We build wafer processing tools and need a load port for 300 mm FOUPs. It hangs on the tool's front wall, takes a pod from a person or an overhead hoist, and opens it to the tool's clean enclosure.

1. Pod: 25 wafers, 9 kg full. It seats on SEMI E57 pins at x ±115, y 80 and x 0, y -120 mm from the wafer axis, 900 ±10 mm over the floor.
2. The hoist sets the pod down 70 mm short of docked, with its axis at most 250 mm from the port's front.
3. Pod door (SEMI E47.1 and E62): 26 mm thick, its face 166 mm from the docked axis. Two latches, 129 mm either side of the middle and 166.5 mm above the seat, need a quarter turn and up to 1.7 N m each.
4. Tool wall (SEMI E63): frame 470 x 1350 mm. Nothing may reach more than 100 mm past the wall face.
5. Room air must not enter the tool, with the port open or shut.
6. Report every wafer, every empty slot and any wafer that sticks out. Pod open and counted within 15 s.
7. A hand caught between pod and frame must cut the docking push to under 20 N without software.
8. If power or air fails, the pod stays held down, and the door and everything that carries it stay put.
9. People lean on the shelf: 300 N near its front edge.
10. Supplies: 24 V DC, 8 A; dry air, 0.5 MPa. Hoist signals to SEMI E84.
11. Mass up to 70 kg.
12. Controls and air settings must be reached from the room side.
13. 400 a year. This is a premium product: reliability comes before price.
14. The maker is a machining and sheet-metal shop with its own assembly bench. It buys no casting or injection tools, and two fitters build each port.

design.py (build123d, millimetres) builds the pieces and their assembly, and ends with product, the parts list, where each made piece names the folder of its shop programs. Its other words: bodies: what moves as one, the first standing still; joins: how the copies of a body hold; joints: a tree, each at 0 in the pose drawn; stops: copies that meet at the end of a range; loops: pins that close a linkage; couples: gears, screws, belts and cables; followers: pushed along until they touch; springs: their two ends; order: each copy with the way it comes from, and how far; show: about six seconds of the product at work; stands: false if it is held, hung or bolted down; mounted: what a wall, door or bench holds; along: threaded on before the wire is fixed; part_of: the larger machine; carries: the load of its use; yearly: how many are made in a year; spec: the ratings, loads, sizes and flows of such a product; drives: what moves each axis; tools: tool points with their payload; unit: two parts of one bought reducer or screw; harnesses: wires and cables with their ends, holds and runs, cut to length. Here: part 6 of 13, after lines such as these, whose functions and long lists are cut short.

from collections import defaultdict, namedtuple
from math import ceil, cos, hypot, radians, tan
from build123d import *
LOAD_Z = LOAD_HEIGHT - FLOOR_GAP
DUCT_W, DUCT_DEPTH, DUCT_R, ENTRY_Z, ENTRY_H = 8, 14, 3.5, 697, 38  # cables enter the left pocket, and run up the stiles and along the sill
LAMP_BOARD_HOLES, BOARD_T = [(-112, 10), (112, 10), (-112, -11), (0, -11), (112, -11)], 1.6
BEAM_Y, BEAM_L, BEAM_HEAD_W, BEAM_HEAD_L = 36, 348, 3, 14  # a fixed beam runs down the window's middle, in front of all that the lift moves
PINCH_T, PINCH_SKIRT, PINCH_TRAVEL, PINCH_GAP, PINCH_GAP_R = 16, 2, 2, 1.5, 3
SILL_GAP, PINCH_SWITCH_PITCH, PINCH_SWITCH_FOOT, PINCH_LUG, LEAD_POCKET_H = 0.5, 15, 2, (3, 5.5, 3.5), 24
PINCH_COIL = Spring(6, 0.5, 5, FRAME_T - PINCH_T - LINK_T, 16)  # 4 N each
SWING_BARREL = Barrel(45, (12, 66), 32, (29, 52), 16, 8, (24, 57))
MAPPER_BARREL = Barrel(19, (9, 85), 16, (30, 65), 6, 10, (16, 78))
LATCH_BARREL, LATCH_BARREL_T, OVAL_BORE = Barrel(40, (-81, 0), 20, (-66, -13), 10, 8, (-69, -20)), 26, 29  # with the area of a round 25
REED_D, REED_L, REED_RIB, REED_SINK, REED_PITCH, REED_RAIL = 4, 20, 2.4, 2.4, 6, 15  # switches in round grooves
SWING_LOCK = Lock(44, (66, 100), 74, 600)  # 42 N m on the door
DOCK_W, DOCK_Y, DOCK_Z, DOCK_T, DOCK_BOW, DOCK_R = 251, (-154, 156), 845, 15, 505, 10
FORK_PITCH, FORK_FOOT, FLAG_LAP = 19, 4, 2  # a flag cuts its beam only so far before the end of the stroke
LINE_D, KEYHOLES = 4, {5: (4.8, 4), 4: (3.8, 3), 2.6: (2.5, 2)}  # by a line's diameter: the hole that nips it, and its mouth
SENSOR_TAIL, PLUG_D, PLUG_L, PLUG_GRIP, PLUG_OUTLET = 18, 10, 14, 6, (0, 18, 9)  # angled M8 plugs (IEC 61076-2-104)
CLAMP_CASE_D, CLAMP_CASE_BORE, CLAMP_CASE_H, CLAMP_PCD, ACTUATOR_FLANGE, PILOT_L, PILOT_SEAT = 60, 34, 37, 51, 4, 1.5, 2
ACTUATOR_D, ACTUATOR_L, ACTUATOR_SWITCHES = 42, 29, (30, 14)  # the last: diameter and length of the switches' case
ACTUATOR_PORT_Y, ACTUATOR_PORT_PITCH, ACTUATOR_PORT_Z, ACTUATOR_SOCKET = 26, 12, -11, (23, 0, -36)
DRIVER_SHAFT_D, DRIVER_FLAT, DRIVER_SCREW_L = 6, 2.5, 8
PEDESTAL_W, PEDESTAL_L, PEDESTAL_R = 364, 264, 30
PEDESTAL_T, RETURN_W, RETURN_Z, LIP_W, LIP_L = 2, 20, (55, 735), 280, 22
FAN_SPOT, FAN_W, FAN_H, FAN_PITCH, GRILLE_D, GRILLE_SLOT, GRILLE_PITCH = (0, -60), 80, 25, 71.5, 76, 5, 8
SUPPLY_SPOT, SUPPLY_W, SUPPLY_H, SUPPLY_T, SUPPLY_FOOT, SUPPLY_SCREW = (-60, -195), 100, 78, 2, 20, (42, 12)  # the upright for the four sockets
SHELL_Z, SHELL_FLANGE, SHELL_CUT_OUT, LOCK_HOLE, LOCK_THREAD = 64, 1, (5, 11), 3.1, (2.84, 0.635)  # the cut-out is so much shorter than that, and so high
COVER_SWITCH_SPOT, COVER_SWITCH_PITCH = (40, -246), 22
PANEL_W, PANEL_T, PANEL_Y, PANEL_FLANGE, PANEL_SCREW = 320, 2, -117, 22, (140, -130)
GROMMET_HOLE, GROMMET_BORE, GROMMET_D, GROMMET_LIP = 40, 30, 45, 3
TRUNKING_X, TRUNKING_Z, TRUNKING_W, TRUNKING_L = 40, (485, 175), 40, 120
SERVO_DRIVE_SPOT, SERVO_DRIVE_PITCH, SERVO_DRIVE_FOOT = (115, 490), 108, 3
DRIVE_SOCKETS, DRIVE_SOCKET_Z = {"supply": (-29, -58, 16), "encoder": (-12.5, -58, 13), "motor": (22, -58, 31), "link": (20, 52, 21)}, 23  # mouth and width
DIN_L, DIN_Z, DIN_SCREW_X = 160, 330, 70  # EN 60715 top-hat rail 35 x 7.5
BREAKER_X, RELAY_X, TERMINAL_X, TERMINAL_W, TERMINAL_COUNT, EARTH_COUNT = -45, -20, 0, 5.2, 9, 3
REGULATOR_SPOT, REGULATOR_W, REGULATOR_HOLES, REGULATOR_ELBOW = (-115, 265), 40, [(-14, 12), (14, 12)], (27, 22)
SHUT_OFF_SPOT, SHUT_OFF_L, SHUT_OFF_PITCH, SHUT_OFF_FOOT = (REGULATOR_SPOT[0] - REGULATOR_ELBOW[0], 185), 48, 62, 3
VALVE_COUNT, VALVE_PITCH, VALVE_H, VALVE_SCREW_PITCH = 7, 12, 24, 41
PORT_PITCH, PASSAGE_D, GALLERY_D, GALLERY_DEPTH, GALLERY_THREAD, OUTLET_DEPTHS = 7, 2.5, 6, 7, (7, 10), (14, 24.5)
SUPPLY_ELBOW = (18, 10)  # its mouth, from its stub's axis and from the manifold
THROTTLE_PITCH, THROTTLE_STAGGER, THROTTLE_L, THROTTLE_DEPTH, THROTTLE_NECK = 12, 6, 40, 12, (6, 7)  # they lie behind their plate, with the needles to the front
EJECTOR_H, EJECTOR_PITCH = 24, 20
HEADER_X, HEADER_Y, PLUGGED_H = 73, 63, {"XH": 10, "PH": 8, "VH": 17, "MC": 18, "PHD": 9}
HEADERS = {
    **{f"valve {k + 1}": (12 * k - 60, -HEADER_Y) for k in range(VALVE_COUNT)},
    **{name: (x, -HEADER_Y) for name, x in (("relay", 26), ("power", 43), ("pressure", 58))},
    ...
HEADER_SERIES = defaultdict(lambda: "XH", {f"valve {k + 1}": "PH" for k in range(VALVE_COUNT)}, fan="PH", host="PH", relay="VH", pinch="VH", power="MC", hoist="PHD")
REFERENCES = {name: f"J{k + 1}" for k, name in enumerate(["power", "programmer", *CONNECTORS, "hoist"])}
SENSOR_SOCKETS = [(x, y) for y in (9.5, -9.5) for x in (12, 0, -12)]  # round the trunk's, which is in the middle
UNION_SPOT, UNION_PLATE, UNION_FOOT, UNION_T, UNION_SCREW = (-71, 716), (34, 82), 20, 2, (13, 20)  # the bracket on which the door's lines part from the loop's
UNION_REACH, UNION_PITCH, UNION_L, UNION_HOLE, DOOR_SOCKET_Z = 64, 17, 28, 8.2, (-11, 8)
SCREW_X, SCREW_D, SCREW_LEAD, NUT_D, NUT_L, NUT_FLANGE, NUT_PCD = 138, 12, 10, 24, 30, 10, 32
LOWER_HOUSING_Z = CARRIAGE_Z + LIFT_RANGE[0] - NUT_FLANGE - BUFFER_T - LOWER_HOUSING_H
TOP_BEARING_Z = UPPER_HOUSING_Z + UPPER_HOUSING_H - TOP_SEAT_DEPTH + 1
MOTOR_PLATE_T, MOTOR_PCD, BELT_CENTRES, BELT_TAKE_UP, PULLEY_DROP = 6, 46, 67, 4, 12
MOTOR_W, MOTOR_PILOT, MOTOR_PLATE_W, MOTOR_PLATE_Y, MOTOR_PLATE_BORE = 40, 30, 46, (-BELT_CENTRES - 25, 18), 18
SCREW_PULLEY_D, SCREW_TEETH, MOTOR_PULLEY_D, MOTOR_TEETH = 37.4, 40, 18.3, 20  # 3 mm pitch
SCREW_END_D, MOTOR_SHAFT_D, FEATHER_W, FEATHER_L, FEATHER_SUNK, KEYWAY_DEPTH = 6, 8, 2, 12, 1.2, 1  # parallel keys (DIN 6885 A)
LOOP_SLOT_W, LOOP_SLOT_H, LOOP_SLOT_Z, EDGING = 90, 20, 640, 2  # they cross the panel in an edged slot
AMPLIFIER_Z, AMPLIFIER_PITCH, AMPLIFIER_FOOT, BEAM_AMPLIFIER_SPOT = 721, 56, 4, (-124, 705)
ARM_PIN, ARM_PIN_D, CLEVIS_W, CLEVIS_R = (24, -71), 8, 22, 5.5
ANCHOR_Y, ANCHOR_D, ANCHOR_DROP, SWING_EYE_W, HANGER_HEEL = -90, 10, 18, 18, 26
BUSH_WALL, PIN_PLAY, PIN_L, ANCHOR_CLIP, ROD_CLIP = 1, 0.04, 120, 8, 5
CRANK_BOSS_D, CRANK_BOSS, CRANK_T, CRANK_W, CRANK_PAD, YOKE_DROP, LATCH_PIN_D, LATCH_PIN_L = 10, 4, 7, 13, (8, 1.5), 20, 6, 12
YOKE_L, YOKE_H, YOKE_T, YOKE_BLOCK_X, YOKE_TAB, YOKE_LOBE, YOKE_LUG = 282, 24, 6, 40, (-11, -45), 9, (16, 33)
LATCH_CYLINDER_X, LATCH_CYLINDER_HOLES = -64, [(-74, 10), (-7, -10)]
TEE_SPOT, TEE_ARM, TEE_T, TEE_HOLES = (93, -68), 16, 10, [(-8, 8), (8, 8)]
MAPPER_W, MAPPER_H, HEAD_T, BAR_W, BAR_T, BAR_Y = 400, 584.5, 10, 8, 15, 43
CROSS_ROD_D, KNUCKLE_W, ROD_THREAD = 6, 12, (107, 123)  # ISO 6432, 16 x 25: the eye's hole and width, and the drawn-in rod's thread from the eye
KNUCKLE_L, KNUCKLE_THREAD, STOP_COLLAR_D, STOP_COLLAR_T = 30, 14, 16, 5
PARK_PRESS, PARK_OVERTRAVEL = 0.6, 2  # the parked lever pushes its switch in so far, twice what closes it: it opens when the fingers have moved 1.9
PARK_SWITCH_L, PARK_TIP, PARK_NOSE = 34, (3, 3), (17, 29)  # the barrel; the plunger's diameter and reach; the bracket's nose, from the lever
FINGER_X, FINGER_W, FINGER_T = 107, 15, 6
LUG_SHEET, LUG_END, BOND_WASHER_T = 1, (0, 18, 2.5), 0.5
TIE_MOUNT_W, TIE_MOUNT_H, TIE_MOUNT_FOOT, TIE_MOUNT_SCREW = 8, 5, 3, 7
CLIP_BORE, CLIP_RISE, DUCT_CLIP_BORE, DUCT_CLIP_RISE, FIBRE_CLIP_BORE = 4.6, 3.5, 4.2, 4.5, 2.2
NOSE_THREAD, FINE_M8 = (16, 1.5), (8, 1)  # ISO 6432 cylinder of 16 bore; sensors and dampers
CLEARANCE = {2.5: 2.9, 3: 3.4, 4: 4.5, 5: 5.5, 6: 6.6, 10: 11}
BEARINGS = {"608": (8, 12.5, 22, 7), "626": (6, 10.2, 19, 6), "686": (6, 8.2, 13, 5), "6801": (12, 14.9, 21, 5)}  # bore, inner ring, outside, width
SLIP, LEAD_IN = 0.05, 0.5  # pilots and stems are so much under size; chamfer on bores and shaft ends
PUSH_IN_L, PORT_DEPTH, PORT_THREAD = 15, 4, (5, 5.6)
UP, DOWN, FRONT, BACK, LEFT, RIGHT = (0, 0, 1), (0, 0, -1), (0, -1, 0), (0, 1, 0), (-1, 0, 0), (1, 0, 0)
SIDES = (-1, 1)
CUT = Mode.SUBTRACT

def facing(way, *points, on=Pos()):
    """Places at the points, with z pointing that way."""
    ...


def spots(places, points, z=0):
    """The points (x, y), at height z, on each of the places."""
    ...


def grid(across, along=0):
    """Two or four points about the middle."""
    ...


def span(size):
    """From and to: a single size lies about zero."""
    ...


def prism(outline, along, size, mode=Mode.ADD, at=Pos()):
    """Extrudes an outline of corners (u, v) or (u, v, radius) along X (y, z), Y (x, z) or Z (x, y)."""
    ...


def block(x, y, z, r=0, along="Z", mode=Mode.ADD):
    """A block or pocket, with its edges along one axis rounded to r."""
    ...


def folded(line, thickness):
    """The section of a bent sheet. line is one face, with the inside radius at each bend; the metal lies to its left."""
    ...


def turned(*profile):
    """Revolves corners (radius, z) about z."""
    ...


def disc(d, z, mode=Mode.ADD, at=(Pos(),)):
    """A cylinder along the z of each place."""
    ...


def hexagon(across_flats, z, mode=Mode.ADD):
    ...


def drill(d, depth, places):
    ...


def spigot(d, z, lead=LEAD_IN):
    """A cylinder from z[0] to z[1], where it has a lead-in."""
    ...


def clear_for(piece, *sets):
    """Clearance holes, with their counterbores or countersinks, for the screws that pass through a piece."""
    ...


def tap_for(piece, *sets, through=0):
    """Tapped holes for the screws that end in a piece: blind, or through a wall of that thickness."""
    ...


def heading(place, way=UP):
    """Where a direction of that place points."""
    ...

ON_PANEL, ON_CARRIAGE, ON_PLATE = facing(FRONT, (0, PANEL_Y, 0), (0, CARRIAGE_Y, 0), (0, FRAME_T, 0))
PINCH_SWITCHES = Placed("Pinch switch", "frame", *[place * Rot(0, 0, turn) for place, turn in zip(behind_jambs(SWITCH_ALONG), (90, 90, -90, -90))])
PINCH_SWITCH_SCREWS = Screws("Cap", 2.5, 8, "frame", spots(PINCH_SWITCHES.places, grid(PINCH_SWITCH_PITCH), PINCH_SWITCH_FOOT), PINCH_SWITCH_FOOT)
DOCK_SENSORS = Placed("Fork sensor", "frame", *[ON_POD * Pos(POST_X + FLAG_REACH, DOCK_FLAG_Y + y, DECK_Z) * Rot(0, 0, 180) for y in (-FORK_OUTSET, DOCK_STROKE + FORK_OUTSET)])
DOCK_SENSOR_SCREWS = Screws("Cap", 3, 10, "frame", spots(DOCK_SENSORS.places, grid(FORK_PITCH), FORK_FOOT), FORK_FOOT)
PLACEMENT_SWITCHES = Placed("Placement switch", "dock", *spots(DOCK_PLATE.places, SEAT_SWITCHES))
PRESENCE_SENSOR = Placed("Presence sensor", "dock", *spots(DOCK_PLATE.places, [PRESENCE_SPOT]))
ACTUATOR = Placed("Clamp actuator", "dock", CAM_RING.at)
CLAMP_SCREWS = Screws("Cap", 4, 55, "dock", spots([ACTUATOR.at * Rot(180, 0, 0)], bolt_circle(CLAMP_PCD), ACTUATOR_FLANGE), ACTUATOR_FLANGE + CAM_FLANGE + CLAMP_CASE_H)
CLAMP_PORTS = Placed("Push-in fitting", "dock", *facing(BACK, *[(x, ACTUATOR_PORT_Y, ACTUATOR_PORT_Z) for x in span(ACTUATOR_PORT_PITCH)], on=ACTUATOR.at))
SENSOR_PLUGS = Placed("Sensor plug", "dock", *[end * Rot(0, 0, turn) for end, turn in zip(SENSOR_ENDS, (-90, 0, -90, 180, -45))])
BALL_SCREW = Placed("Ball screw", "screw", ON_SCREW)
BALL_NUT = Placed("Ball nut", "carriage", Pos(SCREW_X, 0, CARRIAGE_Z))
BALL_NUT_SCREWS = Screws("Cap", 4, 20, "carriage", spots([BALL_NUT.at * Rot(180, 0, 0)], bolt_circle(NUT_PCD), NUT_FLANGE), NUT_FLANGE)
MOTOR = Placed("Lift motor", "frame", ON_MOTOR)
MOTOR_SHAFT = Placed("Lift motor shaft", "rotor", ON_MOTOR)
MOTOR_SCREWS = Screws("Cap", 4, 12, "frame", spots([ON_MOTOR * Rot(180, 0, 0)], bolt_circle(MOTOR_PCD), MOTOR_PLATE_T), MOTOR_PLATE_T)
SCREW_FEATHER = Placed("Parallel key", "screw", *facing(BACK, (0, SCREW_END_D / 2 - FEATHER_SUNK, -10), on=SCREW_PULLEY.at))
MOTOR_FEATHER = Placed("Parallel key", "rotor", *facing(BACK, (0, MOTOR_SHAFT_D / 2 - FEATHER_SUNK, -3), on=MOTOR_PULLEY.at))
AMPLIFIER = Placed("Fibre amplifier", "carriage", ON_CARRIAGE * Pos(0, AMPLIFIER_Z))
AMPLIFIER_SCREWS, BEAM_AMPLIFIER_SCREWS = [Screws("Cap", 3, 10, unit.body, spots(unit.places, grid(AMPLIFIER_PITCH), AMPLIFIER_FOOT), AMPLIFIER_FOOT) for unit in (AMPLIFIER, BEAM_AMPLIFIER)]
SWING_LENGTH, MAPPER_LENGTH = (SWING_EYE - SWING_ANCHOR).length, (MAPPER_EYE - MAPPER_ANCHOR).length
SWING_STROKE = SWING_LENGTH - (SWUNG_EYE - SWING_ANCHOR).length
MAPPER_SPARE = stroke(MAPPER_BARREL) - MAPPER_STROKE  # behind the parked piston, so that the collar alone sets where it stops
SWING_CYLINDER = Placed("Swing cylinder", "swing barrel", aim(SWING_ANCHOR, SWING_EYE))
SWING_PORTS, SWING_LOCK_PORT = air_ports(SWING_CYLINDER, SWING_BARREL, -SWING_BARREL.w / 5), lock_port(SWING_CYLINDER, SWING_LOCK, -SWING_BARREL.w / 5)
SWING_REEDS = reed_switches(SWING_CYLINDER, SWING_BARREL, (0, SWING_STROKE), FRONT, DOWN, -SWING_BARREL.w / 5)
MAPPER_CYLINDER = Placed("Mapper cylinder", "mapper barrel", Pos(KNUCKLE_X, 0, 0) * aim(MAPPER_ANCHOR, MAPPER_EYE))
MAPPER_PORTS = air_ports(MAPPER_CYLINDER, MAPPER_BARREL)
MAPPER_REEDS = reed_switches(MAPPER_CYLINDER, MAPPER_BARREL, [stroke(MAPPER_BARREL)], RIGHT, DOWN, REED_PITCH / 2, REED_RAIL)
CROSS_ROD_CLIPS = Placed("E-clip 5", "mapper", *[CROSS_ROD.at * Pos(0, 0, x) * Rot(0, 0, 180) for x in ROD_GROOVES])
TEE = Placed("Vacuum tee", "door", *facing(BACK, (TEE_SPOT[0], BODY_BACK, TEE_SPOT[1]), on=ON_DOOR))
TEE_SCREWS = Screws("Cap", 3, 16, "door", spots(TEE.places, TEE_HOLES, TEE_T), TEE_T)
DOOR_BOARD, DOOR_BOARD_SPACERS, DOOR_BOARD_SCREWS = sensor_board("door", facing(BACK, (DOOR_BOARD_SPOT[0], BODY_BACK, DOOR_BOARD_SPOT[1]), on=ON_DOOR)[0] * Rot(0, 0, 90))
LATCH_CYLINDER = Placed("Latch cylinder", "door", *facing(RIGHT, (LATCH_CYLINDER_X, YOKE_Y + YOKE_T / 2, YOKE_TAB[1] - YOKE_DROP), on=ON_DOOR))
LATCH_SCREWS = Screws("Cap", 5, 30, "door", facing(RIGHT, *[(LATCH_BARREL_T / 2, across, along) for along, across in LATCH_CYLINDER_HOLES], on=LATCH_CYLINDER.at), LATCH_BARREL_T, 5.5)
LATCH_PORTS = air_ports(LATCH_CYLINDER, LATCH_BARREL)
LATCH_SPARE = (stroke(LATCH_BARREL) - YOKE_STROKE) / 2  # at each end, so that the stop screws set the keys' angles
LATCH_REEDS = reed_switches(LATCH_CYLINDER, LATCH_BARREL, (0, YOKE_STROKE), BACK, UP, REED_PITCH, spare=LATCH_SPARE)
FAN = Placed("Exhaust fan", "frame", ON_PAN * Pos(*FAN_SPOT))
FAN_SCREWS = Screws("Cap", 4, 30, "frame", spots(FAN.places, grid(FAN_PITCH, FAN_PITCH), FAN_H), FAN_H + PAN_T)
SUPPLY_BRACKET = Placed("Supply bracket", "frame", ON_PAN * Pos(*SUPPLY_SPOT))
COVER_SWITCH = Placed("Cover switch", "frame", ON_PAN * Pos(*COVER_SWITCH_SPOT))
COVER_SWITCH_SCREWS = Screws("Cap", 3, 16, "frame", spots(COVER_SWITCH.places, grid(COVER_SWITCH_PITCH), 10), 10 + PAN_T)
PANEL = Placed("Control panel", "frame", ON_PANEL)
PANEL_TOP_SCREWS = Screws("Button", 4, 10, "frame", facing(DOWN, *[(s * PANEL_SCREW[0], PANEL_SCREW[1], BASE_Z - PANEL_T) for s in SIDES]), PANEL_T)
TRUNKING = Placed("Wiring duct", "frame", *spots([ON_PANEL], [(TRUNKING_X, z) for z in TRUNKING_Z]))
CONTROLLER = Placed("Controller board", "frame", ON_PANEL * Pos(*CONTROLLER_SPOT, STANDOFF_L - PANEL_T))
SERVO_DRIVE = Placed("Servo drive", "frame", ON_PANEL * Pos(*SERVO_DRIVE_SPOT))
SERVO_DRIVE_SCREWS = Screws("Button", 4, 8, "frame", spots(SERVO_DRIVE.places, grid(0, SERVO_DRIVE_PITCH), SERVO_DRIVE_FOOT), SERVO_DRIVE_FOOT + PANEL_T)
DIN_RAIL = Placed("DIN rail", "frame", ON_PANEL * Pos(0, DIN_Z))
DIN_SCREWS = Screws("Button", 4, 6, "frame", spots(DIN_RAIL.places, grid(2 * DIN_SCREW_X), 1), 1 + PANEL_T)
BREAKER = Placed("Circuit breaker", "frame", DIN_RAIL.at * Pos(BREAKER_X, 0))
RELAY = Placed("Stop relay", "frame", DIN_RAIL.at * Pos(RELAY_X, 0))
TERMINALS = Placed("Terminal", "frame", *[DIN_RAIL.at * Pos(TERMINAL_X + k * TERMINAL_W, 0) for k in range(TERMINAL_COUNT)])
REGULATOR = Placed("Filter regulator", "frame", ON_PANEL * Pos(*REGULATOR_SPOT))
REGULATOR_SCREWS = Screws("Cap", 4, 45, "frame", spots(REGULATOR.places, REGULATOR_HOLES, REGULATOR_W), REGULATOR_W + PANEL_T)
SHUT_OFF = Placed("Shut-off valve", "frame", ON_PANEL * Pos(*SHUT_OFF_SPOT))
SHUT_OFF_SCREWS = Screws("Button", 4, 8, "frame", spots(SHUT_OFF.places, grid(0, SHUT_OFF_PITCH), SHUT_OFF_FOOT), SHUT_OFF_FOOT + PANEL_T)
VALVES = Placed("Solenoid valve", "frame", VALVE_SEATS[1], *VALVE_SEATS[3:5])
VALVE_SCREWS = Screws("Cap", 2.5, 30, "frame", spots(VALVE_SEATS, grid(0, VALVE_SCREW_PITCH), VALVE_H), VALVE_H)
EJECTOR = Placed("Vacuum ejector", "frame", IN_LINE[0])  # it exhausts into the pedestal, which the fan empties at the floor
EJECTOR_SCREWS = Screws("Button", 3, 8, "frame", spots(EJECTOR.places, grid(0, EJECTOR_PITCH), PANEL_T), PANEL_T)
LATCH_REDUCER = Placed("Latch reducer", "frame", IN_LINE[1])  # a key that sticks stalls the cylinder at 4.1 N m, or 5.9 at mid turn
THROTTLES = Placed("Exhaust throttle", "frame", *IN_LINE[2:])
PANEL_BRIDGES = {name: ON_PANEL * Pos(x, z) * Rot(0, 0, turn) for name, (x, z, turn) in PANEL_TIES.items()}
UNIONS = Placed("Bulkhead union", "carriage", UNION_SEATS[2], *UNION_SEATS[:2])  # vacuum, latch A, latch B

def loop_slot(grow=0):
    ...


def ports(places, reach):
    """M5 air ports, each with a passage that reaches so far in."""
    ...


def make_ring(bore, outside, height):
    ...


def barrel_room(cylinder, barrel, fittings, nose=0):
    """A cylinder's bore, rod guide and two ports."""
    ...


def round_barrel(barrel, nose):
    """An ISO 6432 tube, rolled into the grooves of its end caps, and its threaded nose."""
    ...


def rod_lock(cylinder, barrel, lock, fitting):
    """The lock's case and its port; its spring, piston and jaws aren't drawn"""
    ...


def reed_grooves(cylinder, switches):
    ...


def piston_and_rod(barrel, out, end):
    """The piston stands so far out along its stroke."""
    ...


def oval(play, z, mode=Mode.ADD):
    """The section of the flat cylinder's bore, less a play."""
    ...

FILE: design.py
def make_swing_cylinder():
    with BuildPart() as barrel:
        block(SWING_BARREL.w, SWING_BARREL.w, SWING_BARREL.ends, 5)
        block(SWING_EYE_W, 20, (-10, 25), 9.5, "X")
        disc(ANCHOR_D + 2 * BUSH_WALL, SWING_EYE_W, CUT, facing(RIGHT, (0, 0, 0)))
        barrel_room(SWING_CYLINDER, SWING_BARREL, SWING_PORTS)
        reed_grooves(SWING_CYLINDER, SWING_REEDS)
        rod_lock(SWING_CYLINDER, SWING_BARREL, SWING_LOCK, SWING_LOCK_PORT)
    return barrel.part


def make_swing_cylinder_rod():
    """Its rod end is screwed on and has a ball in a PTFE liner; all are drawn as one"""
    eye, shank = facing(RIGHT, (0, 0, SWING_LENGTH)), SWING_LENGTH - 32
    with BuildPart() as rod:
        piston_and_rod(SWING_BARREL, SWING_STROKE, shank)
        disc(11.5, (shank, SWING_LENGTH))
        disc(22, 12, at=eye)
        disc(13, CLEVIS_W - 0.2, at=eye)
        disc(8.05, CLEVIS_W, CUT, eye)
    return rod.part


def make_mapper_cylinder():
    with BuildPart() as barrel:
        round_barrel(MAPPER_BARREL, NOSE_THREAD[0])
        block((0, REED_RAIL), REED_PITCH + 2, (MAPPER_BARREL.ports[0] + 6, MAPPER_BARREL.ports[1] - 6), 1)  # rail for the switch
        block(KNUCKLE_W, 14, (-7, 20), 6.5, "X")
        disc(CROSS_ROD_D, KNUCKLE_W, CUT, facing(RIGHT, (0, 0, 0)))
        barrel_room(MAPPER_CYLINDER, MAPPER_BARREL, MAPPER_PORTS, NOSE_THREAD[0])
        reed_grooves(MAPPER_CYLINDER, MAPPER_REEDS)
    return barrel.part


def make_mapper_cylinder_rod():
    with BuildPart() as rod:
        piston_and_rod(MAPPER_BARREL, MAPPER_SPARE, ROD_THREAD[1] + MAPPER_SPARE)
    return rod.part


def make_rod_knuckle():
    with BuildPart() as knuckle:
        block(KNUCKLE_W, 15, (0, KNUCKLE_L + 7.5), 2, "X")
        disc(MAPPER_BARREL.rod, (0, KNUCKLE_THREAD), CUT)
        disc(CROSS_ROD_D + 2 * BUSH_WALL, KNUCKLE_W, CUT, facing(RIGHT, (0, 0, KNUCKLE_L)))
    return knuckle.part


def make_stop_collar():
    screw = facing(RIGHT, (0, (STOP_COLLAR_D + MAPPER_BARREL.rod) / 4, STOP_COLLAR_T / 2))
    with BuildPart() as collar:
        add(make_ring(MAPPER_BARREL.rod, STOP_COLLAR_D, STOP_COLLAR_T))
        block(1, (0, STOP_COLLAR_D), (0, STOP_COLLAR_T), mode=CUT)
        disc(4, (2.5, STOP_COLLAR_D), CUT, screw)
        disc(2, 2, at=screw)  # its screw, across the slit
        disc(3.8, (2.5, 4.5), at=screw)
    return collar.part


def make_latch_cylinder():
    with BuildPart() as barrel:
        block(LATCH_BARREL_T, LATCH_BARREL.w, LATCH_BARREL.ends, 1)
        oval(0, LATCH_BARREL.room, CUT)
        barrel_room(LATCH_CYLINDER, LATCH_BARREL, LATCH_PORTS)
        reed_grooves(LATCH_CYLINDER, LATCH_REEDS)
        clear_for(LATCH_CYLINDER, LATCH_SCREWS)
    return barrel.part


def make_latch_cylinder_rod():
    pin, piston = YOKE_TAB[0] - YOKE_DROP - LATCH_CYLINDER_X, LATCH_BARREL.room[0] + LATCH_SPARE
    with BuildPart() as rod:
        piston_and_rod(LATCH_BARREL, LATCH_SPARE, pin - 24)
        oval(0.1, (piston, piston + LATCH_BARREL.piston))
        block(12, 12, (pin - 24, pin + 7))  # DIN 71752 clevis, screwed on and drawn as one with the rod
        block(YOKE_T + 0.2, 12, (pin - 12, pin + 7), mode=CUT)
        disc(LATCH_PIN_D + SLIP, 12, CUT, facing(RIGHT, (0, 0, pin)))
    return rod.part


def make_clamp_actuator():
    with BuildPart() as case:
        disc(CLAMP_CASE_D, (-ACTUATOR_FLANGE, 0))
        spigot(CLAMP_CASE_BORE - SLIP, (0, PILOT_L))
        disc(ACTUATOR_D, (-ACTUATOR_L, 0))
        disc(ACTUATOR_SWITCHES[0], (-ACTUATOR_L - ACTUATOR_SWITCHES[1], -ACTUATOR_L))
        block(22, (10, ACTUATOR_PORT_Y), (ACTUATOR_PORT_Z - 7, ACTUATOR_PORT_Z + 7))
        disc(FINE_M8[0], (-10, 0), at=facing(RIGHT, ACTUATOR_SOCKET))  # plug of its switches
        disc(DRIVER_SHAFT_D + 0.06, (-20, PILOT_L), CUT)
        disc(12.1, (-18.05, -5.95), CUT)
        ports(ACTUATOR.local(CLAMP_PORTS.places), ACTUATOR_PORT_Y)
        clear_for(ACTUATOR, CLAMP_SCREWS)
    return case.part


def make_clamp_actuator_shaft():
    with BuildPart() as shaft:
        disc(DRIVER_SHAFT_D, (-19.9, 7.5))
        disc(12, (-18, -6))
        block(DRIVER_SHAFT_D, (-DRIVER_SHAFT_D, -DRIVER_FLAT), (1.5, 7.5), mode=CUT)
    return shaft.part


def make_parallel_key():
    with BuildPart() as key:
        with BuildSketch():
            SlotOverall(FEATHER_L, FEATHER_W, rotation=90)
        extrude(amount=FEATHER_W)
    return key.part


def key_seat(shaft, key):
    add(shaft.local(key.places)[0] * make_parallel_key(), mode=CUT)


def make_ball_screw():
    shoulder, top = 2 * BEARINGS["608"][3], TOP_BEARING_Z - LOWER_HOUSING_Z
    with BuildPart() as screw:
        disc(SCREW_END_D, (-33, 0))
        disc(8, (-PULLEY_DROP, top + 8))
        disc(SCREW_D, (shoulder, top))
        block(6, (-3, -2.5), (-33, -23), mode=CUT)
        key_seat(BALL_SCREW, SCREW_FEATHER)
    return screw.part


def make_ball_nut():
    with BuildPart() as nut:
        disc(40, (-NUT_FLANGE, 0))
        disc(NUT_D - 0.04, (0, NUT_L))
        disc(5, (19, 27), at=facing(FRONT, (0, 0, -NUT_FLANGE / 2)))  # grease nipple
        disc(SCREW_D + 0.1, (-NUT_FLANGE, NUT_L), CUT)
        clear_for(BALL_NUT, BALL_NUT_SCREWS)
    return nut.part


def make_lift_motor():
    with BuildPart() as case:
        block(MOTOR_W, MOTOR_W, (0, 72), 3)
        block(39, 39, (72, 108), 6)  # brake
        disc(38, (108, 130))  # encoder
        block(20, (-30, -18), (84, 104), 2)  # outlet of its two cables
        disc(MOTOR_PILOT, (-2.5, 0))
        disc(8.06, (-2.5, 66), CUT)
        disc(18.2, (11.95, 60.05), CUT)
        tap_for(MOTOR, MOTOR_SCREWS, through=MOTOR_SCREWS.tap_depth)
    return case.part


def make_lift_motor_shaft():
    with BuildPart() as shaft:
        disc(MOTOR_SHAFT_D, (-25, 65))
        disc(18, (12, 60))
        block(8, (-4, -3.5), (-25, -5), mode=CUT)
        key_seat(MOTOR_SHAFT, MOTOR_FEATHER)
    return shaft.part


def make_pulley(d, teeth, bore, hub_d, hub_z, placed, screw):
    with BuildPart() as pulley:
        disc(d, (-11, -1))
        disc(1.9, (-11, -1), CUT, PolarLocations(d / 2 - 0.3, teeth).locations)
        for z in ((-12, -11), (-1, 0)):
            disc(d + 4.5, z)
        disc(hub_d, hub_z)
        disc(bore, 40, CUT)
        block(FEATHER_W, (0, bore / 2 + KEYWAY_DEPTH), 40, mode=CUT)
        disc(screw.d, (-screw.length - 1, 1), CUT, placed.local(screw.faces))
    return pulley.part


def make_lift_belt():
    """A toothed belt, drawn as its back alone"""
    lean = (SCREW_PULLEY_D - MOTOR_PULLEY_D) / 2 / BELT_CENTRES
    with BuildPart() as belt:
        for grow, mode in ((1.3, Mode.ADD), (0, CUT)):
            wheels = [(SCREW_PULLEY_D / 2 + grow, 0), (MOTOR_PULLEY_D / 2 + grow, -BELT_CENTRES)]
            run = [(r * (1 - lean**2) ** 0.5, y - r * lean) for r, y in wheels]
            with BuildSketch(Plane.XY.offset(-1.5)):
                with BuildLine():
                    for (x, y), (r, centre), s in zip(run, wheels, SIDES):
                        ThreePointArc((x, y), (0, centre - s * r), (-x, y))
                        Line(*[(s * u, v) for u, v in run])
                make_face()
            extrude(amount=9, dir=DOWN, mode=mode)
    return belt.part


def make_fitting(tube, outside, length, stub=PORT_THREAD[0]):
    """A straight push-in fitting on a threaded stub; a key goes in through its mouth."""
    with BuildPart() as fitting:
        disc(stub, (-PORT_DEPTH, 0))
        hexagon(stub + 3, (0, 4))
        disc(outside, (4, length - 2))
        disc(tube + 1.5, (length - 2, length - 1))
        disc(outside, (length - 1, length))  # release ring
        hexagon(PASSAGE_D, (-PORT_DEPTH, length), CUT)
        disc(tube, (length - 10, length), CUT)
    return fitting.part


def make_supply_fitting():
    """A push-in elbow that swivels on its stub; both are drawn as one"""
    stub, (reach, height) = GALLERY_THREAD[0], SUPPLY_ELBOW
    mouth = facing(LEFT, (0, 0, height))
    with BuildPart() as fitting:
        add(make_plug(stub))
        block(10, 10, (3, height + 5), 3)
        disc(9.6, (0, reach), at=mouth)
        disc(stub - PASSAGE_D, (-PORT_DEPTH, height), CUT)
        disc(6, (-3, reach), CUT, mouth)
    return fitting.part


def make_throttle():
    """It lies in its tube, and hangs behind a plate by its neck. Its needle is drawn as one with it"""
    run, (neck_d, neck_l) = facing(BACK, (0, 0, -THROTTLE_DEPTH)), THROTTLE_NECK
    with BuildPart() as throttle:
        block(10, 16, (-THROTTLE_DEPTH - 5, 0), 2)
        disc(9, THROTTLE_L, at=run)
        disc(neck_d, (0, neck_l))
        disc(3, (neck_l, neck_l + 3))
        disc(4.8, (neck_l + 3, neck_l + 9))
        block(6, 0.8, (neck_l + 7.5, neck_l + 9), mode=CUT)
        disc(LINE_D, THROTTLE_L, CUT, run)
    return throttle.part


def make_plug(stub):
    with BuildPart() as plug:
        disc(stub, (-PORT_DEPTH, 0))
        hexagon(stub + 2, (0, 3))
    return plug.part


def make_silencer():
    stub = GALLERY_THREAD[0]
    with BuildPart() as silencer:
        add(make_plug(stub))
        turned((0, 3), (4.4, 3), (4, 8), (0, 8))
        disc(stub - PASSAGE_D, (-PORT_DEPTH, 6), CUT)
    return silencer.part


def make_solenoid_valve():
    with BuildPart() as valve:
        block(10.5, 50, (0, VALVE_H))
        block(10, 100, (3, VALVE_H - 2), 2, "X")
        disc(4, (0, 1.5), at=spots([Pos()], grid(0, 60), VALVE_H - 2))  # manual overrides
        disc(PASSAGE_D, (0, 8), CUT, [Pos(0, k * PORT_PITCH) for k in range(-2, 3)])
        clear_for(VALVES, VALVE_SCREWS)
    return valve.part


def make_filter_regulator():
    half, (elbow_x, elbow_l) = REGULATOR_W / 2, REGULATOR_ELBOW
    upright = facing(BACK, (0, 0, half))
    with BuildPart() as regulator:
        block(REGULATOR_W, REGULATOR_W, (0, REGULATOR_W), 3)
        disc(32, (-80, -half), at=upright)  # filter bowl
        fillet(regulator.edges().sort_by(Axis.Y)[0], 10)
        disc(8, (-90, -80), at=upright)  # drain cock
        disc(24, (half, 34), at=upright)
        disc(30, (34, 58), at=upright)  # fluted knob
        disc(4, (38, 58), CUT, [upright[0] * place for place in PolarLocations(16, 12).locations])
        disc(24, (REGULATOR_W, REGULATOR_W + 10), at=[Pos(0, -5)])  # gauge and pressure switch
        block(2 * elbow_x + 12, 13, (half - 6.5, half + 6.5), 2)
        for s in SIDES:  # push-in elbows: in from below, out upward
            mouth = facing((0, s, 0), (s * elbow_x, 0, half))
            disc(11, (0, elbow_l), at=mouth)
            disc(6, (10, elbow_l), CUT, mouth)
        clear_for(REGULATOR, REGULATOR_SCREWS)
    return regulator.part


def make_shut_off_valve():
    """Shuts the supply and vents the port for service; a padlock goes through its handle, which is drawn as one with it"""
    upright = facing(BACK, (0, 0, REGULATOR_W / 2))
    with BuildPart() as valve:
        block(18, SHUT_OFF_PITCH + 10, (0, SHUT_OFF_FOOT), 4)
        block(18, 30, (0, 32), 3)
        disc(12, SHUT_OFF_L, at=upright)
        disc(6, SHUT_OFF_L, CUT, upright)
        disc(17, (32, 38))
        block(6, 32, (38, 50), 3, "X")
        disc(5, 6, CUT, facing(RIGHT, (0, 10, 44)))
        clear_for(SHUT_OFF, SHUT_OFF_SCREWS)
    return valve.part


def make_vacuum_ejector():
    run = facing(BACK, (0, 0, -THROTTLE_DEPTH))
    with BuildPart() as ejector:
        block(10, THROTTLE_L - 6, (-EJECTOR_H, 0), 1)
        disc(9, THROTTLE_L, at=run)
        disc(8, (-EJECTOR_H - 10, -EJECTOR_H))  # silencer
        disc(LINE_D, THROTTLE_L, CUT, run)
        tap_for(EJECTOR, EJECTOR_SCREWS, through=EJECTOR_SCREWS.tap_depth)
    return ejector.part


def make_vacuum_tee():
    mouths = [facing(way, (0, 0, TEE_T / 2))[0] for way in (LEFT, RIGHT, BACK)]
    with BuildPart() as tee:
        block(24, (-5, 12), (0, TEE_T), 2)
        disc(9, (0, TEE_ARM), at=mouths)
        disc(LINE_D, (4, TEE_ARM), CUT, mouths)
        disc(3, TEE_ARM, CUT, mouths[:1])
        disc(PASSAGE_D, (0, TEE_ARM), CUT, mouths[2:])
        clear_for(TEE, TEE_SCREWS)
    return tee.part


def make_dock_damper():
    with BuildPart() as damper:
        turned((0, -40), (4, -40), (4, -2), (3.3, -2), (3.3, 0), (0, 0))
    return damper.part


def make_placement_switch():
    """The pod pushes its plunger in; both are drawn as one"""
    with BuildPart() as switch:
        disc(8, (-SENSOR_TAIL, DOCK_T))
        disc(4, (DOCK_T, LOAD_Z - DOCK_Z + 2.5))
        fillet(switch.edges().sort_by(Axis.Z)[-1], 1.5)
    return switch.part

def make_pinch_switch():
    with BuildPart() as switch:
        block(PINCH_SWITCH_PITCH + 6, 7, (0, PINCH_SWITCH_FOOT), 2)
        block(10, 7, (0, 6.5))
        x, reach, z = PINCH_LUG
        for s in SIDES:  # solder lugs
            block((s * x - 1, s * x + 1), (0, reach), (z - 0.3, z + 0.3))
        disc(4.1, (1, 5), CUT)
        disc(2.56, (1, 6.5), CUT)
        clear_for(PINCH_SWITCHES, PINCH_SWITCH_SCREWS)
    return switch.part


def make_pinch_switch_plunger():
    with BuildPart() as plunger:
        disc(2.5, (5, PINCH_COIL.fitted))
        fillet(plunger.edges().sort_by(Axis.Z)[-1], 0.8)
        disc(4, (1.5 + PINCH_TRAVEL, 5))
    return plunger.part


def park_collar():
    """From and to, behind its tip, of the collar that keeps the park switch's plunger in."""
    return -PARK_NOSE[0], 2 - PARK_NOSE[0]


def make_park_switch():
    (tip_d, reach), (low, high) = PARK_TIP, park_collar()
    with BuildPart() as switch:
        spigot(FINE_M8[0], (-reach - PARK_SWITCH_L, -reach))
        disc(tip_d + 0.06, (low, 0), CUT)
        disc(tip_d + 2.1, (low - PARK_OVERTRAVEL, high + PARK_PRESS), CUT)
    return switch.part


def make_park_switch_plunger():
    with BuildPart() as plunger:
        disc(PARK_TIP[0], (park_collar()[0], 0))
        fillet(plunger.edges().sort_by(Axis.Z)[-1], 1.2)
        disc(PARK_TIP[0] + 2, park_collar())
    return plunger.part


def make_presence_sensor():
    with BuildPart() as sensor:
        disc(8, (-SENSOR_TAIL, DOCK_T))
        disc(5, (DOCK_T - 0.5, DOCK_T), CUT)
    return sensor.part


def make_sensor_plug():
    """Its coupling nut is drawn as one with it"""
    _, reach, height = PLUG_OUTLET
    with BuildPart() as plug:
        spigot(PLUG_D, (-PLUG_GRIP, PLUG_L), 1)
        disc(7, (0, reach), at=facing(BACK, (0, 0, height)))
        disc(FINE_M8[0], (-PLUG_GRIP, 0), CUT)
    return plug.part


def make_fork_sensor():
    with BuildPart() as sensor:
        block(26, 7, (0, FORK_FOOT), 2)
        block(13, 7, (0, 15))
        block(5, 7, (6, 15), mode=CUT)
        clear_for(DOCK_SENSORS, DOCK_SENSOR_SCREWS)
    return sensor.part


def make_fibre_head():
    with BuildPart() as head:
        disc(3, FINGER_W)
        hexagon(4.5, (FINGER_W / 2, FINGER_W / 2 + 2))
    return head.part


def make_window_fibre_head():
    with BuildPart() as head:
        block(BEAM_HEAD_W, BEAM_HEAD_W, (0, BEAM_HEAD_L))
        disc(2, (0, 0.3), CUT)  # lens
    return head.part


def make_fibre_amplifier():
    with BuildPart() as amplifier:
        block(AMPLIFIER_PITCH + 10, 20, (0, AMPLIFIER_FOOT), 2)
        block(46, 20, (0, 32), 2)
        clear_for(AMPLIFIER, AMPLIFIER_SCREWS)
    return amplifier.part


def make_exhaust_fan():
    with BuildPart() as case:
        block(FAN_W, FAN_W, (0, FAN_H), 4)
        disc(GRILLE_D, (0, FAN_H), CUT)
        block(FAN_W, 4, (0, 3))
        block(4, FAN_W, (0, 3))
        disc(32, (0, 4))
        disc(8, (0, 20))
        clear_for(FAN, FAN_SCREWS)
    return case.part


def make_fan_rotor():
    with BuildPart() as rotor:
        disc(32, (4.05, FAN_H - 1))
        with Locations(*[Rot(0, 0, k * 360 / 7) * Pos(25, 0, 14) * Rot(45, 0, 0) for k in range(7)]):
            Box(23, 20, 1)
        disc(8.06, (0, 20.05), CUT)
    return rotor.part


def make_inlet(bore):
    """A bulkhead on an M16 thread."""
    with BuildPart() as inlet:
        disc(13, (-22, 20))
        hexagon(19, (-SUPPLY_T - 4, -SUPPLY_T))
        disc(16, (-SUPPLY_T, 9))
        disc(bore, (-22, 20), CUT)
    return inlet.part


def make_d_socket(pitch):
    """IEC 60807-3. Its flange lies on the bracket's outside, so that the whole shell enters the plug."""
    with BuildPart() as socket:
        block(pitch + 6, 12.5, (0, SHELL_FLANGE), 1)
        block(pitch - 8.5, 8.5, (-12, SHELL_FLANGE + 6), 2.5)
        drill(LOCK_HOLE, SHELL_FLANGE, spots([Pos()], grid(pitch), SHELL_FLANGE))
    return socket.part


def make_cover_switch():
    """Drawn as one with its plunger, which the cover holds pushed in"""
    with BuildPart() as switch:
        block(28, 16, (0, 10), 2)
        disc(5, (0, PEDESTAL_L - PEDESTAL_T + COVER_SWITCH_SPOT[1]), at=facing(FRONT, (0, 0, 5)))
        clear_for(COVER_SWITCH, COVER_SWITCH_SCREWS)
    return switch.part


def make_servo_drive():
    with BuildPart() as drive:
        block(76, SERVO_DRIVE_PITCH + 10, (0, SERVO_DRIVE_FOOT), 3)
        block(76, 96, (0, 34), 2)
        with Locations((0, 0, 34)), GridLocations(7, 0, 9, 1):  # cooling ribs
            Box(4, 96, 6, mode=CUT)
        for x, y, width in DRIVE_SOCKETS.values():
            block((x - width / 2, x + width / 2), (0, y), (DRIVE_SOCKET_Z - 5, DRIVE_SOCKET_Z + 5))
        clear_for(SERVO_DRIVE, SERVO_DRIVE_SCREWS)
    return drive.part


def make_grommet():
    bore, groove, rim = GROMMET_BORE / 2, GROMMET_HOLE / 2, GROMMET_D / 2
    half = [(groove, 0), (rim, 0), (rim, 1), (groove, GROMMET_LIP), (bore + 1.5, GROMMET_LIP), (bore, GROMMET_LIP - 1.5)]
    with BuildPart() as grommet:
        turned(*half, *[(r, -PANEL_T - z) for r, z in half[::-1]])
    return grommet.part


def make_slot_grommet():
    with BuildPart() as grommet:
        extrude(loop_slot(), -PANEL_T)
        for z in (0, -PANEL_T - EDGING):
            extrude(Pos(0, 0, z) * loop_slot(EDGING), EDGING)
        extrude(loop_slot(-EDGING), PANEL_T + EDGING, both=True, mode=CUT)
    return grommet.part


def make_plug_grommet(hole, bore, length):
    """It is slit, laid round its lines and pushed into its hole; the slit is drawn shut"""
    with BuildPart() as grommet:
        disc(hole + 3, (0, 1.5))
        spigot(hole + 0.2, (0, -length))
        disc(bore, (-length, 1.5), CUT)
    return grommet.part


def make_bulkhead(ends, bore):
    """A union or a socket on an M8 x 1 thread, with its hexagon behind the sheet."""
    with BuildPart() as bulkhead:
        disc(FINE_M8[0], ends)
        hexagon(11, (-UNION_T - 3, -UNION_T))
        disc(bore, ends, CUT)
    return bulkhead.part


def make_tie_mount():
    with BuildPart() as mount:
        block(TIE_MOUNT_W, (-TIE_MOUNT_SCREW - TIE_MOUNT_W / 2, 0), (0, TIE_MOUNT_FOOT), 2)
        block(TIE_MOUNT_W, 7, (0, TIE_MOUNT_H))
        block(TIE_MOUNT_W, 4, (1, TIE_MOUNT_H - 1.5), mode=CUT)
        drill(CLEARANCE[3], TIE_MOUNT_FOOT, [Pos(0, -TIE_MOUNT_SCREW, TIE_MOUNT_FOOT)])
    return mount.part


def make_wiring_duct():
    with BuildPart() as duct:
        block(TRUNKING_W, TRUNKING_L, (0, TRUNKING_W), 2, "Y")
        block(TRUNKING_W - 3, TRUNKING_L, (1.5, TRUNKING_W - 1.5), mode=CUT)
        with Locations((0, 0, 22)), GridLocations(0, 10, 1, TRUNKING_L // 10 - 1):
            Box(TRUNKING_W, 4, 26, mode=CUT)
    return duct.part


def make_cable_clip():
    """Its eye snaps open, and is drawn as a closed ring"""
    eye = facing(BACK, (0, 0, CLIP_RISE))
    with BuildPart() as clip:
        block(10, 12, (0, 1), 2)
        disc(CLIP_BORE + 2, 6, at=eye)
        disc(CLIP_BORE, 6, CUT, eye)
    return clip.part


def make_duct_clip():
    """Its bow snaps open, and is drawn closed"""
    with BuildPart() as clip:
        block(DUCT_W - 0.4, 6, (0, 2 * DUCT_CLIP_RISE))
        disc(DUCT_CLIP_BORE, 6, CUT, facing(BACK, (0, 0, DUCT_CLIP_RISE)))
    return clip.part


def make_fibre_clip():
    with BuildPart() as clip:
        block(BAR_W - 1, 6, (0, FIBRE_CLIP_BORE + 0.8), 1)
        block(FIBRE_CLIP_BORE, 6, (0, FIBRE_CLIP_BORE), mode=CUT)
    return clip.part


def make_lug(bore, outside):
    _, end, height = LUG_END
    barrel = facing(BACK, (0, 0, height))
    with BuildPart() as lug:
        disc(outside, (0, LUG_SHEET))
        block(4, (0, 12), (0, LUG_SHEET))
        disc(2 * height, (8, end), at=barrel)
        disc(3, (12, end), CUT, barrel)
        disc(bore, (0, LUG_SHEET), CUT)
    return lug.part


def make_din_rail():
    with BuildPart() as rail:
        prism(folded([(-17.5, 6.5), (-13.5, 6.5, 0.5), (-13.5, 0, 0.5), (13.5, 0, 0.5), (13.5, 6.5, 0.5), (17.5, 6.5)], 1), "X", DIN_L)
        clear_for(DIN_RAIL, DIN_SCREWS)
    return rail.part


def rail_module(width, height, depth, well, poles=(0,)):
    """A case of switchgear, with a foot that grips the top-hat rail, and wells for the clamping screws in both shoulders."""
    shoulder = 0.7 * depth
    block(width, height, (3.5, shoulder))
    block(width, height / 2, (3.5, depth))
    block(width, 35, (6.5, 7.5), mode=CUT)
    block(width, 32, (3.5, 6.5), mode=CUT)
    drill(well, 4, spots([Pos(x, 0) for x in poles], grid(0, 0.75 * height), shoulder))


def make_circuit_breaker():
    with BuildPart() as breaker:
        rail_module(18, 85, 75, 7)
        block(12, 20, (72, 75), mode=CUT)
        prism([(-4, 72), (5, 72), (10, 83, 1.5), (6, 85, 1.5)], "X", 10)  # toggle, switched on and drawn as one with the case
    return breaker.part


def make_stop_relay():
    with BuildPart() as relay:
        rail_module(22.5, 96, 100, 4, (-6, 0, 6))
        disc(3, (0, 0.5), at=[Pos(0, y, 100) for y in (2, 8, 14)])  # lamps for the supply and both contacts
    return relay.part


def make_terminal():
    with BuildPart() as clamp:
        rail_module(TERMINAL_W - 0.1, 48, 44, 3.5)
        block(TERMINAL_W, 4, (38, 44), mode=CUT)  # channel for the bridge
    return clamp.part


def make_end_bracket():
    with BuildPart() as bracket:
        rail_module(6, 44, 35, 3.5)
    return bracket.part


# ---------------------------------------------------------------- Wiring and tubing

HARNESSES = []
NUMBERED = "numbered sleeves, and the length of each branch"
PANEL_FITTED, SOCKETS_FITTED, CYLINDERS_FITTED = PANEL_TOP_SCREWS[-1], COVER_SWITCH_SCREWS[-1], CROSS_ROD_CLIPS[-1]
CORE_COLOURS = ["white", "brown", "green", "yellow", "grey", "pink", "blue", "red"]  # DIN 47100
M8_PINS = [(1, "brown"), (3, "blue"), (4, "black"), (2, "white")]  # plus, minus and two signals (IEC 60947-5-2)
EARTH_WIRE, SENSOR_AMPS, SWITCH_LEAD_D, FIBRE_D, FERRULE_L = "1 mm2 green-yellow flex", 0.05, 2.4, 1.2, 5


class Stop(dict):
    """An end or a hold of a harness. Its free length begins at start, and leads that way; from a hold it leads either way."""

    def __init__(self, start, way, **words):
        super().__init__(words)
        self.start, self.way = Vector(start), Vector(way).normalized()

    def toward(self, point):
        return -self.way if "along" in self and self.way.dot(point - self.start) < 0 else self.way


def free_length(first, points, last):
    """Of a line that bends evenly from one stop through the points to the next, rounded up."""
    path = [first.start, *points, last.start]
    chords = [b - a for a, b in zip(path, path[1:])]
    ways = [first.toward(path[1]), *[(a / a.dot(a) + b / b.dot(b)).normalized() for a, b in zip(chords, chords[1:])], -last.toward(path[-2])]
    length = 0
    for start, chord, a, b in zip(path, chords, ways, ways[1:]):
        handle = 4 * chord.length / (6 + 3 * (a + b).dot(chord.normalized()))
        length += Edge.make_bezier(start, start + a * handle, start + chord - b * handle, start + chord).length
    return ceil(round(length, 2))


def run(*via, **how):
    """Ends and holds by their names, with the points between them; a number after a name sets the free length to the next."""
    return {"via": via, **how}


def with_lengths(via, stops):
    marks = [k for k, item in enumerate(via) if isinstance(item, str)]
    for a, b in zip(marks, marks[1:]):
        points = [Vector(item) for item in via[a + 1 : b] if not isinstance(item, int)]
        yield from (via[a], via[a + 1] if isinstance(via[a + 1], int) else free_length(stops[via[a]], points, stops[via[b]]), *points)
    yield via[-1]


def harness(name, after, ends, holds, runs, wires=(), cables=()):
    runs = [{**one, "via": list(with_lengths(one["via"], ends | holds))} for one in runs]
    HARNESSES.append({"name": name, "after": after, "ends": ends, "holds": holds, "runs": runs, "wires": list(wires), "cables": list(cables)})


def point(place, *at):
    return (place * Pos(*at)).position


def on_panel(x, z, out):
    """A point so far in front of the control panel."""
    return point(ON_PANEL, x, z, out)


# Ends


def end(by, placed, at, way, k=0, stands=0, row=None, **more):
    """An end on one copy, in that copy's frame; its plug or terminal stands out so far."""
    at, out = point(placed.places[k], *at), heading(placed.places[k], way)
    if row:
        more["row"] = heading(placed.places[k], row)
    return Stop(at + out * stands, out, on=placed[k], by=by, at=at, out=out, **more)


def header(name, **more):
    """The plug on one of the controller's connectors."""
    top = point(CONTROLLER.at, *HEADERS[name], BOARD_T + PLUGGED_H[HEADER_SERIES[name]])
    return Stop(top, FRONT, board=CONTROLLER[0], ref=REFERENCES[name], keyed=NUMBERED, **more)


def socket(board, signal=0):
    """The plug on a sensor board's socket for that signal, or on its trunk's."""
    top = point(board.at, *[(0, 0), *SENSOR_SOCKETS][signal], BOARD_T + PLUGGED_H["XH"])
    return Stop(top, heading(board.at), board=board[0], ref=f"J{signal + 1}", keyed=NUMBERED)


def push_in(fittings, k=0):
    return end("fitting", fittings, (0, 0, PUSH_IN_L), UP, k)


def in_line(k, side):
    """The lower (-1) or upper (1) mouth of the ejector, the reducer or a throttle."""
    units, first = (EJECTOR, LATCH_REDUCER, THROTTLES)[min(k, 2)], min(k, 2)
    return end("fitting", units, (0, side * THROTTLE_L / 2, -THROTTLE_DEPTH), (0, side, 0), k - first)


def union(k, side, **more):
    """The mouth toward the loop (1) or toward the door (-1)."""
    return end("fitting", UNIONS, (0, 0, side * UNION_L / 2), (0, 0, side), k, **more)


def lug(lugs, screws, k=0, **more):
    at, out = point(lugs.places[k], *LUG_END), heading(lugs.places[k], BACK)
    return Stop(at, out, on=screws[k], drawn=lugs[k], by=f"ring M{screws.d}", at=at, out=out, **more)


def bond_lug(bonds, k=0, **more):
    return lug(bonds, bonds.screws, k, **more)


def terminal(number, side, blocks=TERMINALS):
    """The upper (1) or lower (-1) clamp of a terminal; each clamp takes one ferrule."""
    return end("ferrule", blocks, (0, 24 * side, 22), (0, side, 0), number - 1, FERRULE_L)


def breaker(side):
    return end("ferrule", BREAKER, (0, 42.5 * side, 30), (0, side, 0), stands=FERRULE_L)


def relay(mark):
    x, side, out = {"A1": (6, -1, 30), "13": (0, -1, 30), "A2": (-6, -1, 30), "14": (6, -1, 55), "S11": (-6, -1, 55), "23": (-6, 1, 55), "24": (0, 1, 55), "S12": (6, 1, 55)}[mark]
    return end("ferrule", RELAY, (x, 48 * side, out), (0, side, 0), stands=FERRULE_L)


def drive_plug(name, by, stands):
    x, y, _ = DRIVE_SOCKETS[name]
    return end(by, SERVO_DRIVE, (x, y, DRIVE_SOCKET_Z), BACK if y > 0 else FRONT, stands=stands, row=RIGHT)


def d_socket(placed, poles):
    """Its crimp contacts are pushed in from behind."""
    at, out = point(placed.at, 0, 0, -12), heading(placed.at, DOWN)
    return Stop(at, out, on=SUPPLY_BRACKET[0], drawn=placed[0], by=f"D-sub {poles}", at=at, out=out, fitted_in_place=True)


def sensor_plug(k):
    at, out = point(SENSOR_PLUGS.places[k], *PLUG_OUTLET), heading(SENSOR_PLUGS.places[k], BACK)
    return Stop(at, out, on=(PLACEMENT_SWITCHES + PRESENCE_SENSOR + ACTUATOR)[k], drawn=SENSOR_PLUGS[k], by="M8 4", at=at, out=out, keyed=NUMBERED)


def strip(at, along):
    """Where a cable's jacket ends in the door, and its cores go on by themselves."""
    return breakout(at, along, by="strip", body=DOOR_BOARD.body)


def reed(switches, k=0):
    return end("lead", switches, (0, 0, REED_L / 2), UP, k)


# Holds


def hold(place, height, **how):
    """Over a place whose y lies along the bundle."""
    at, along = point(place, 0, 0, height), heading(place, BACK)
    return Stop(at, along, at=at, along=along, **how)


def tie(mounts, k, d, **more):
    """A cable tie round a bundle of that diameter, on a mount."""
    return hold(mounts.places[k], TIE_MOUNT_H + d / 2, tie=mounts[k], **more)


def panel_tie(name, d, **more):
    return hold(PANEL_BRIDGES[name], d / 2, tie=PANEL[0], **more)


def clip(clips, k, rise=CLIP_RISE, **more):
    return hold(clips.places[k], rise, by=clips[k], **more)


def breakout(at, along, **more):
    return Stop(at, along, at=Vector(at), along=Vector(along).normalized(), **more)


def lane(k, across, out):
    """Up the upper (0) or lower (1) wiring duct, so far from its middle and from the panel."""
    return [point(TRUNKING.places[k], across, along, out) for along in span(TRUNKING_L)]


def in_duct(k, *via, **how):
    return run(*via, **{"in": TRUNKING[k]}, **how)


# Lines


def wire(net, first, second, kind, amps=0):
    return [net, *[name if "." in name else f"{name}.1" for name in (first, second)], kind, amps]


def cable(kind, d, first, second, cores):
    return {"kind": kind, "d": d, "from": first, "to": second, "cores": [[net, str(a), str(b), colour, amps] for net, a, b, colour, amps in cores]}


def pin_for_pin(nets, amps=SENSOR_AMPS):
    return [(net, k + 1, k + 1, CORE_COLOURS[k], amps) for k, net in enumerate(nets)]


def sensor_lead(first, second, nets, d=2.8):
    """A sensor's own cable, cut to length and crimped into its plug; a switch of two wires leaves the middle pin empty."""
    cores = [(net, k + 1, k + 1, M8_PINS[k][1], SENSOR_AMPS) for k, net in enumerate(nets) if net]
    return cable(f"{len(cores)}x0.14 robot cable", d, first, second, cores)


def switch_nets(signal):
    return ["FUSED", None, f"SIGNAL_{signal}"]


def cores_on(plug, jacket, nets):
    return [wire(net, f"{plug}.{k + 1}", f"{jacket}.{k + 1}", f"0.14 mm2 {M8_PINS[k][1]}", SENSOR_AMPS) for k, net in enumerate(nets) if net]


def tube(first, second, d=LINE_D):
    return {"kind": {4: "PU hose 4x2.5", 6: "PU hose 6x4"}[d], "d": d, "from": first, "to": second}


def fibre(first, second):
    """Of the many-cored kind for moving parts, which bears a bend of 4 radius."""
    return {"kind": "plastic optical fibre", "d": FIBRE_D, "from": first, "to": second}


def lone_tube(name, after, first, last, *via, d=LINE_D, holds=None):
    harness(name, after, {"from": first, "to": last}, holds or {}, [run("from", *via, "to")], cables=[tube("from", "to", d)])


def lone_wire(name, after, net, kind, amps, first, last, *via):
    harness(name, after, {"from": first, "to": last}, {}, [run("from", *via, "to")], [wire(net, "from", "to", kind, amps)])


# The control panel is wired and piped on the bench. Terminals 1 to 3 are plus, 4 to 6 minus, 7 and 8 the stop relay's plus, 9 the stop loop.
BENCH = DIN_SCREWS[-1]
lone_wire("Breaker link", BENCH, "INLET", "1.5 mm2 red", 6.3, breaker(1), terminal(1, 1), on_panel(-24, 398, 26), on_panel(-2, 378, 22))
lone_wire("Relay plus", BENCH, "INLET", "1 mm2 red", 0.1, terminal(1, -1), relay("A1"), on_panel(1, 278, 20), on_panel(-7, 268, 25))
lone_wire("Relay feed", BENCH, "INLET", "1.5 mm2 red", 5.5, terminal(2, -1), relay("13"), on_panel(6, 277, 22), on_panel(-7, 262, 26))
lone_wire("Relay minus", BENCH, "GND", "1 mm2 blue", 0.1, terminal(4, -1), relay("A2"), on_panel(14, 276, 22), on_panel(-6, 256, 26))
lone_wire("Relay output", BENCH, "SAFE_INLET", "1.5 mm2 orange", 5.5, terminal(7, -1), relay("14"), on_panel(28, 278, 32), on_panel(6, 260, 46))
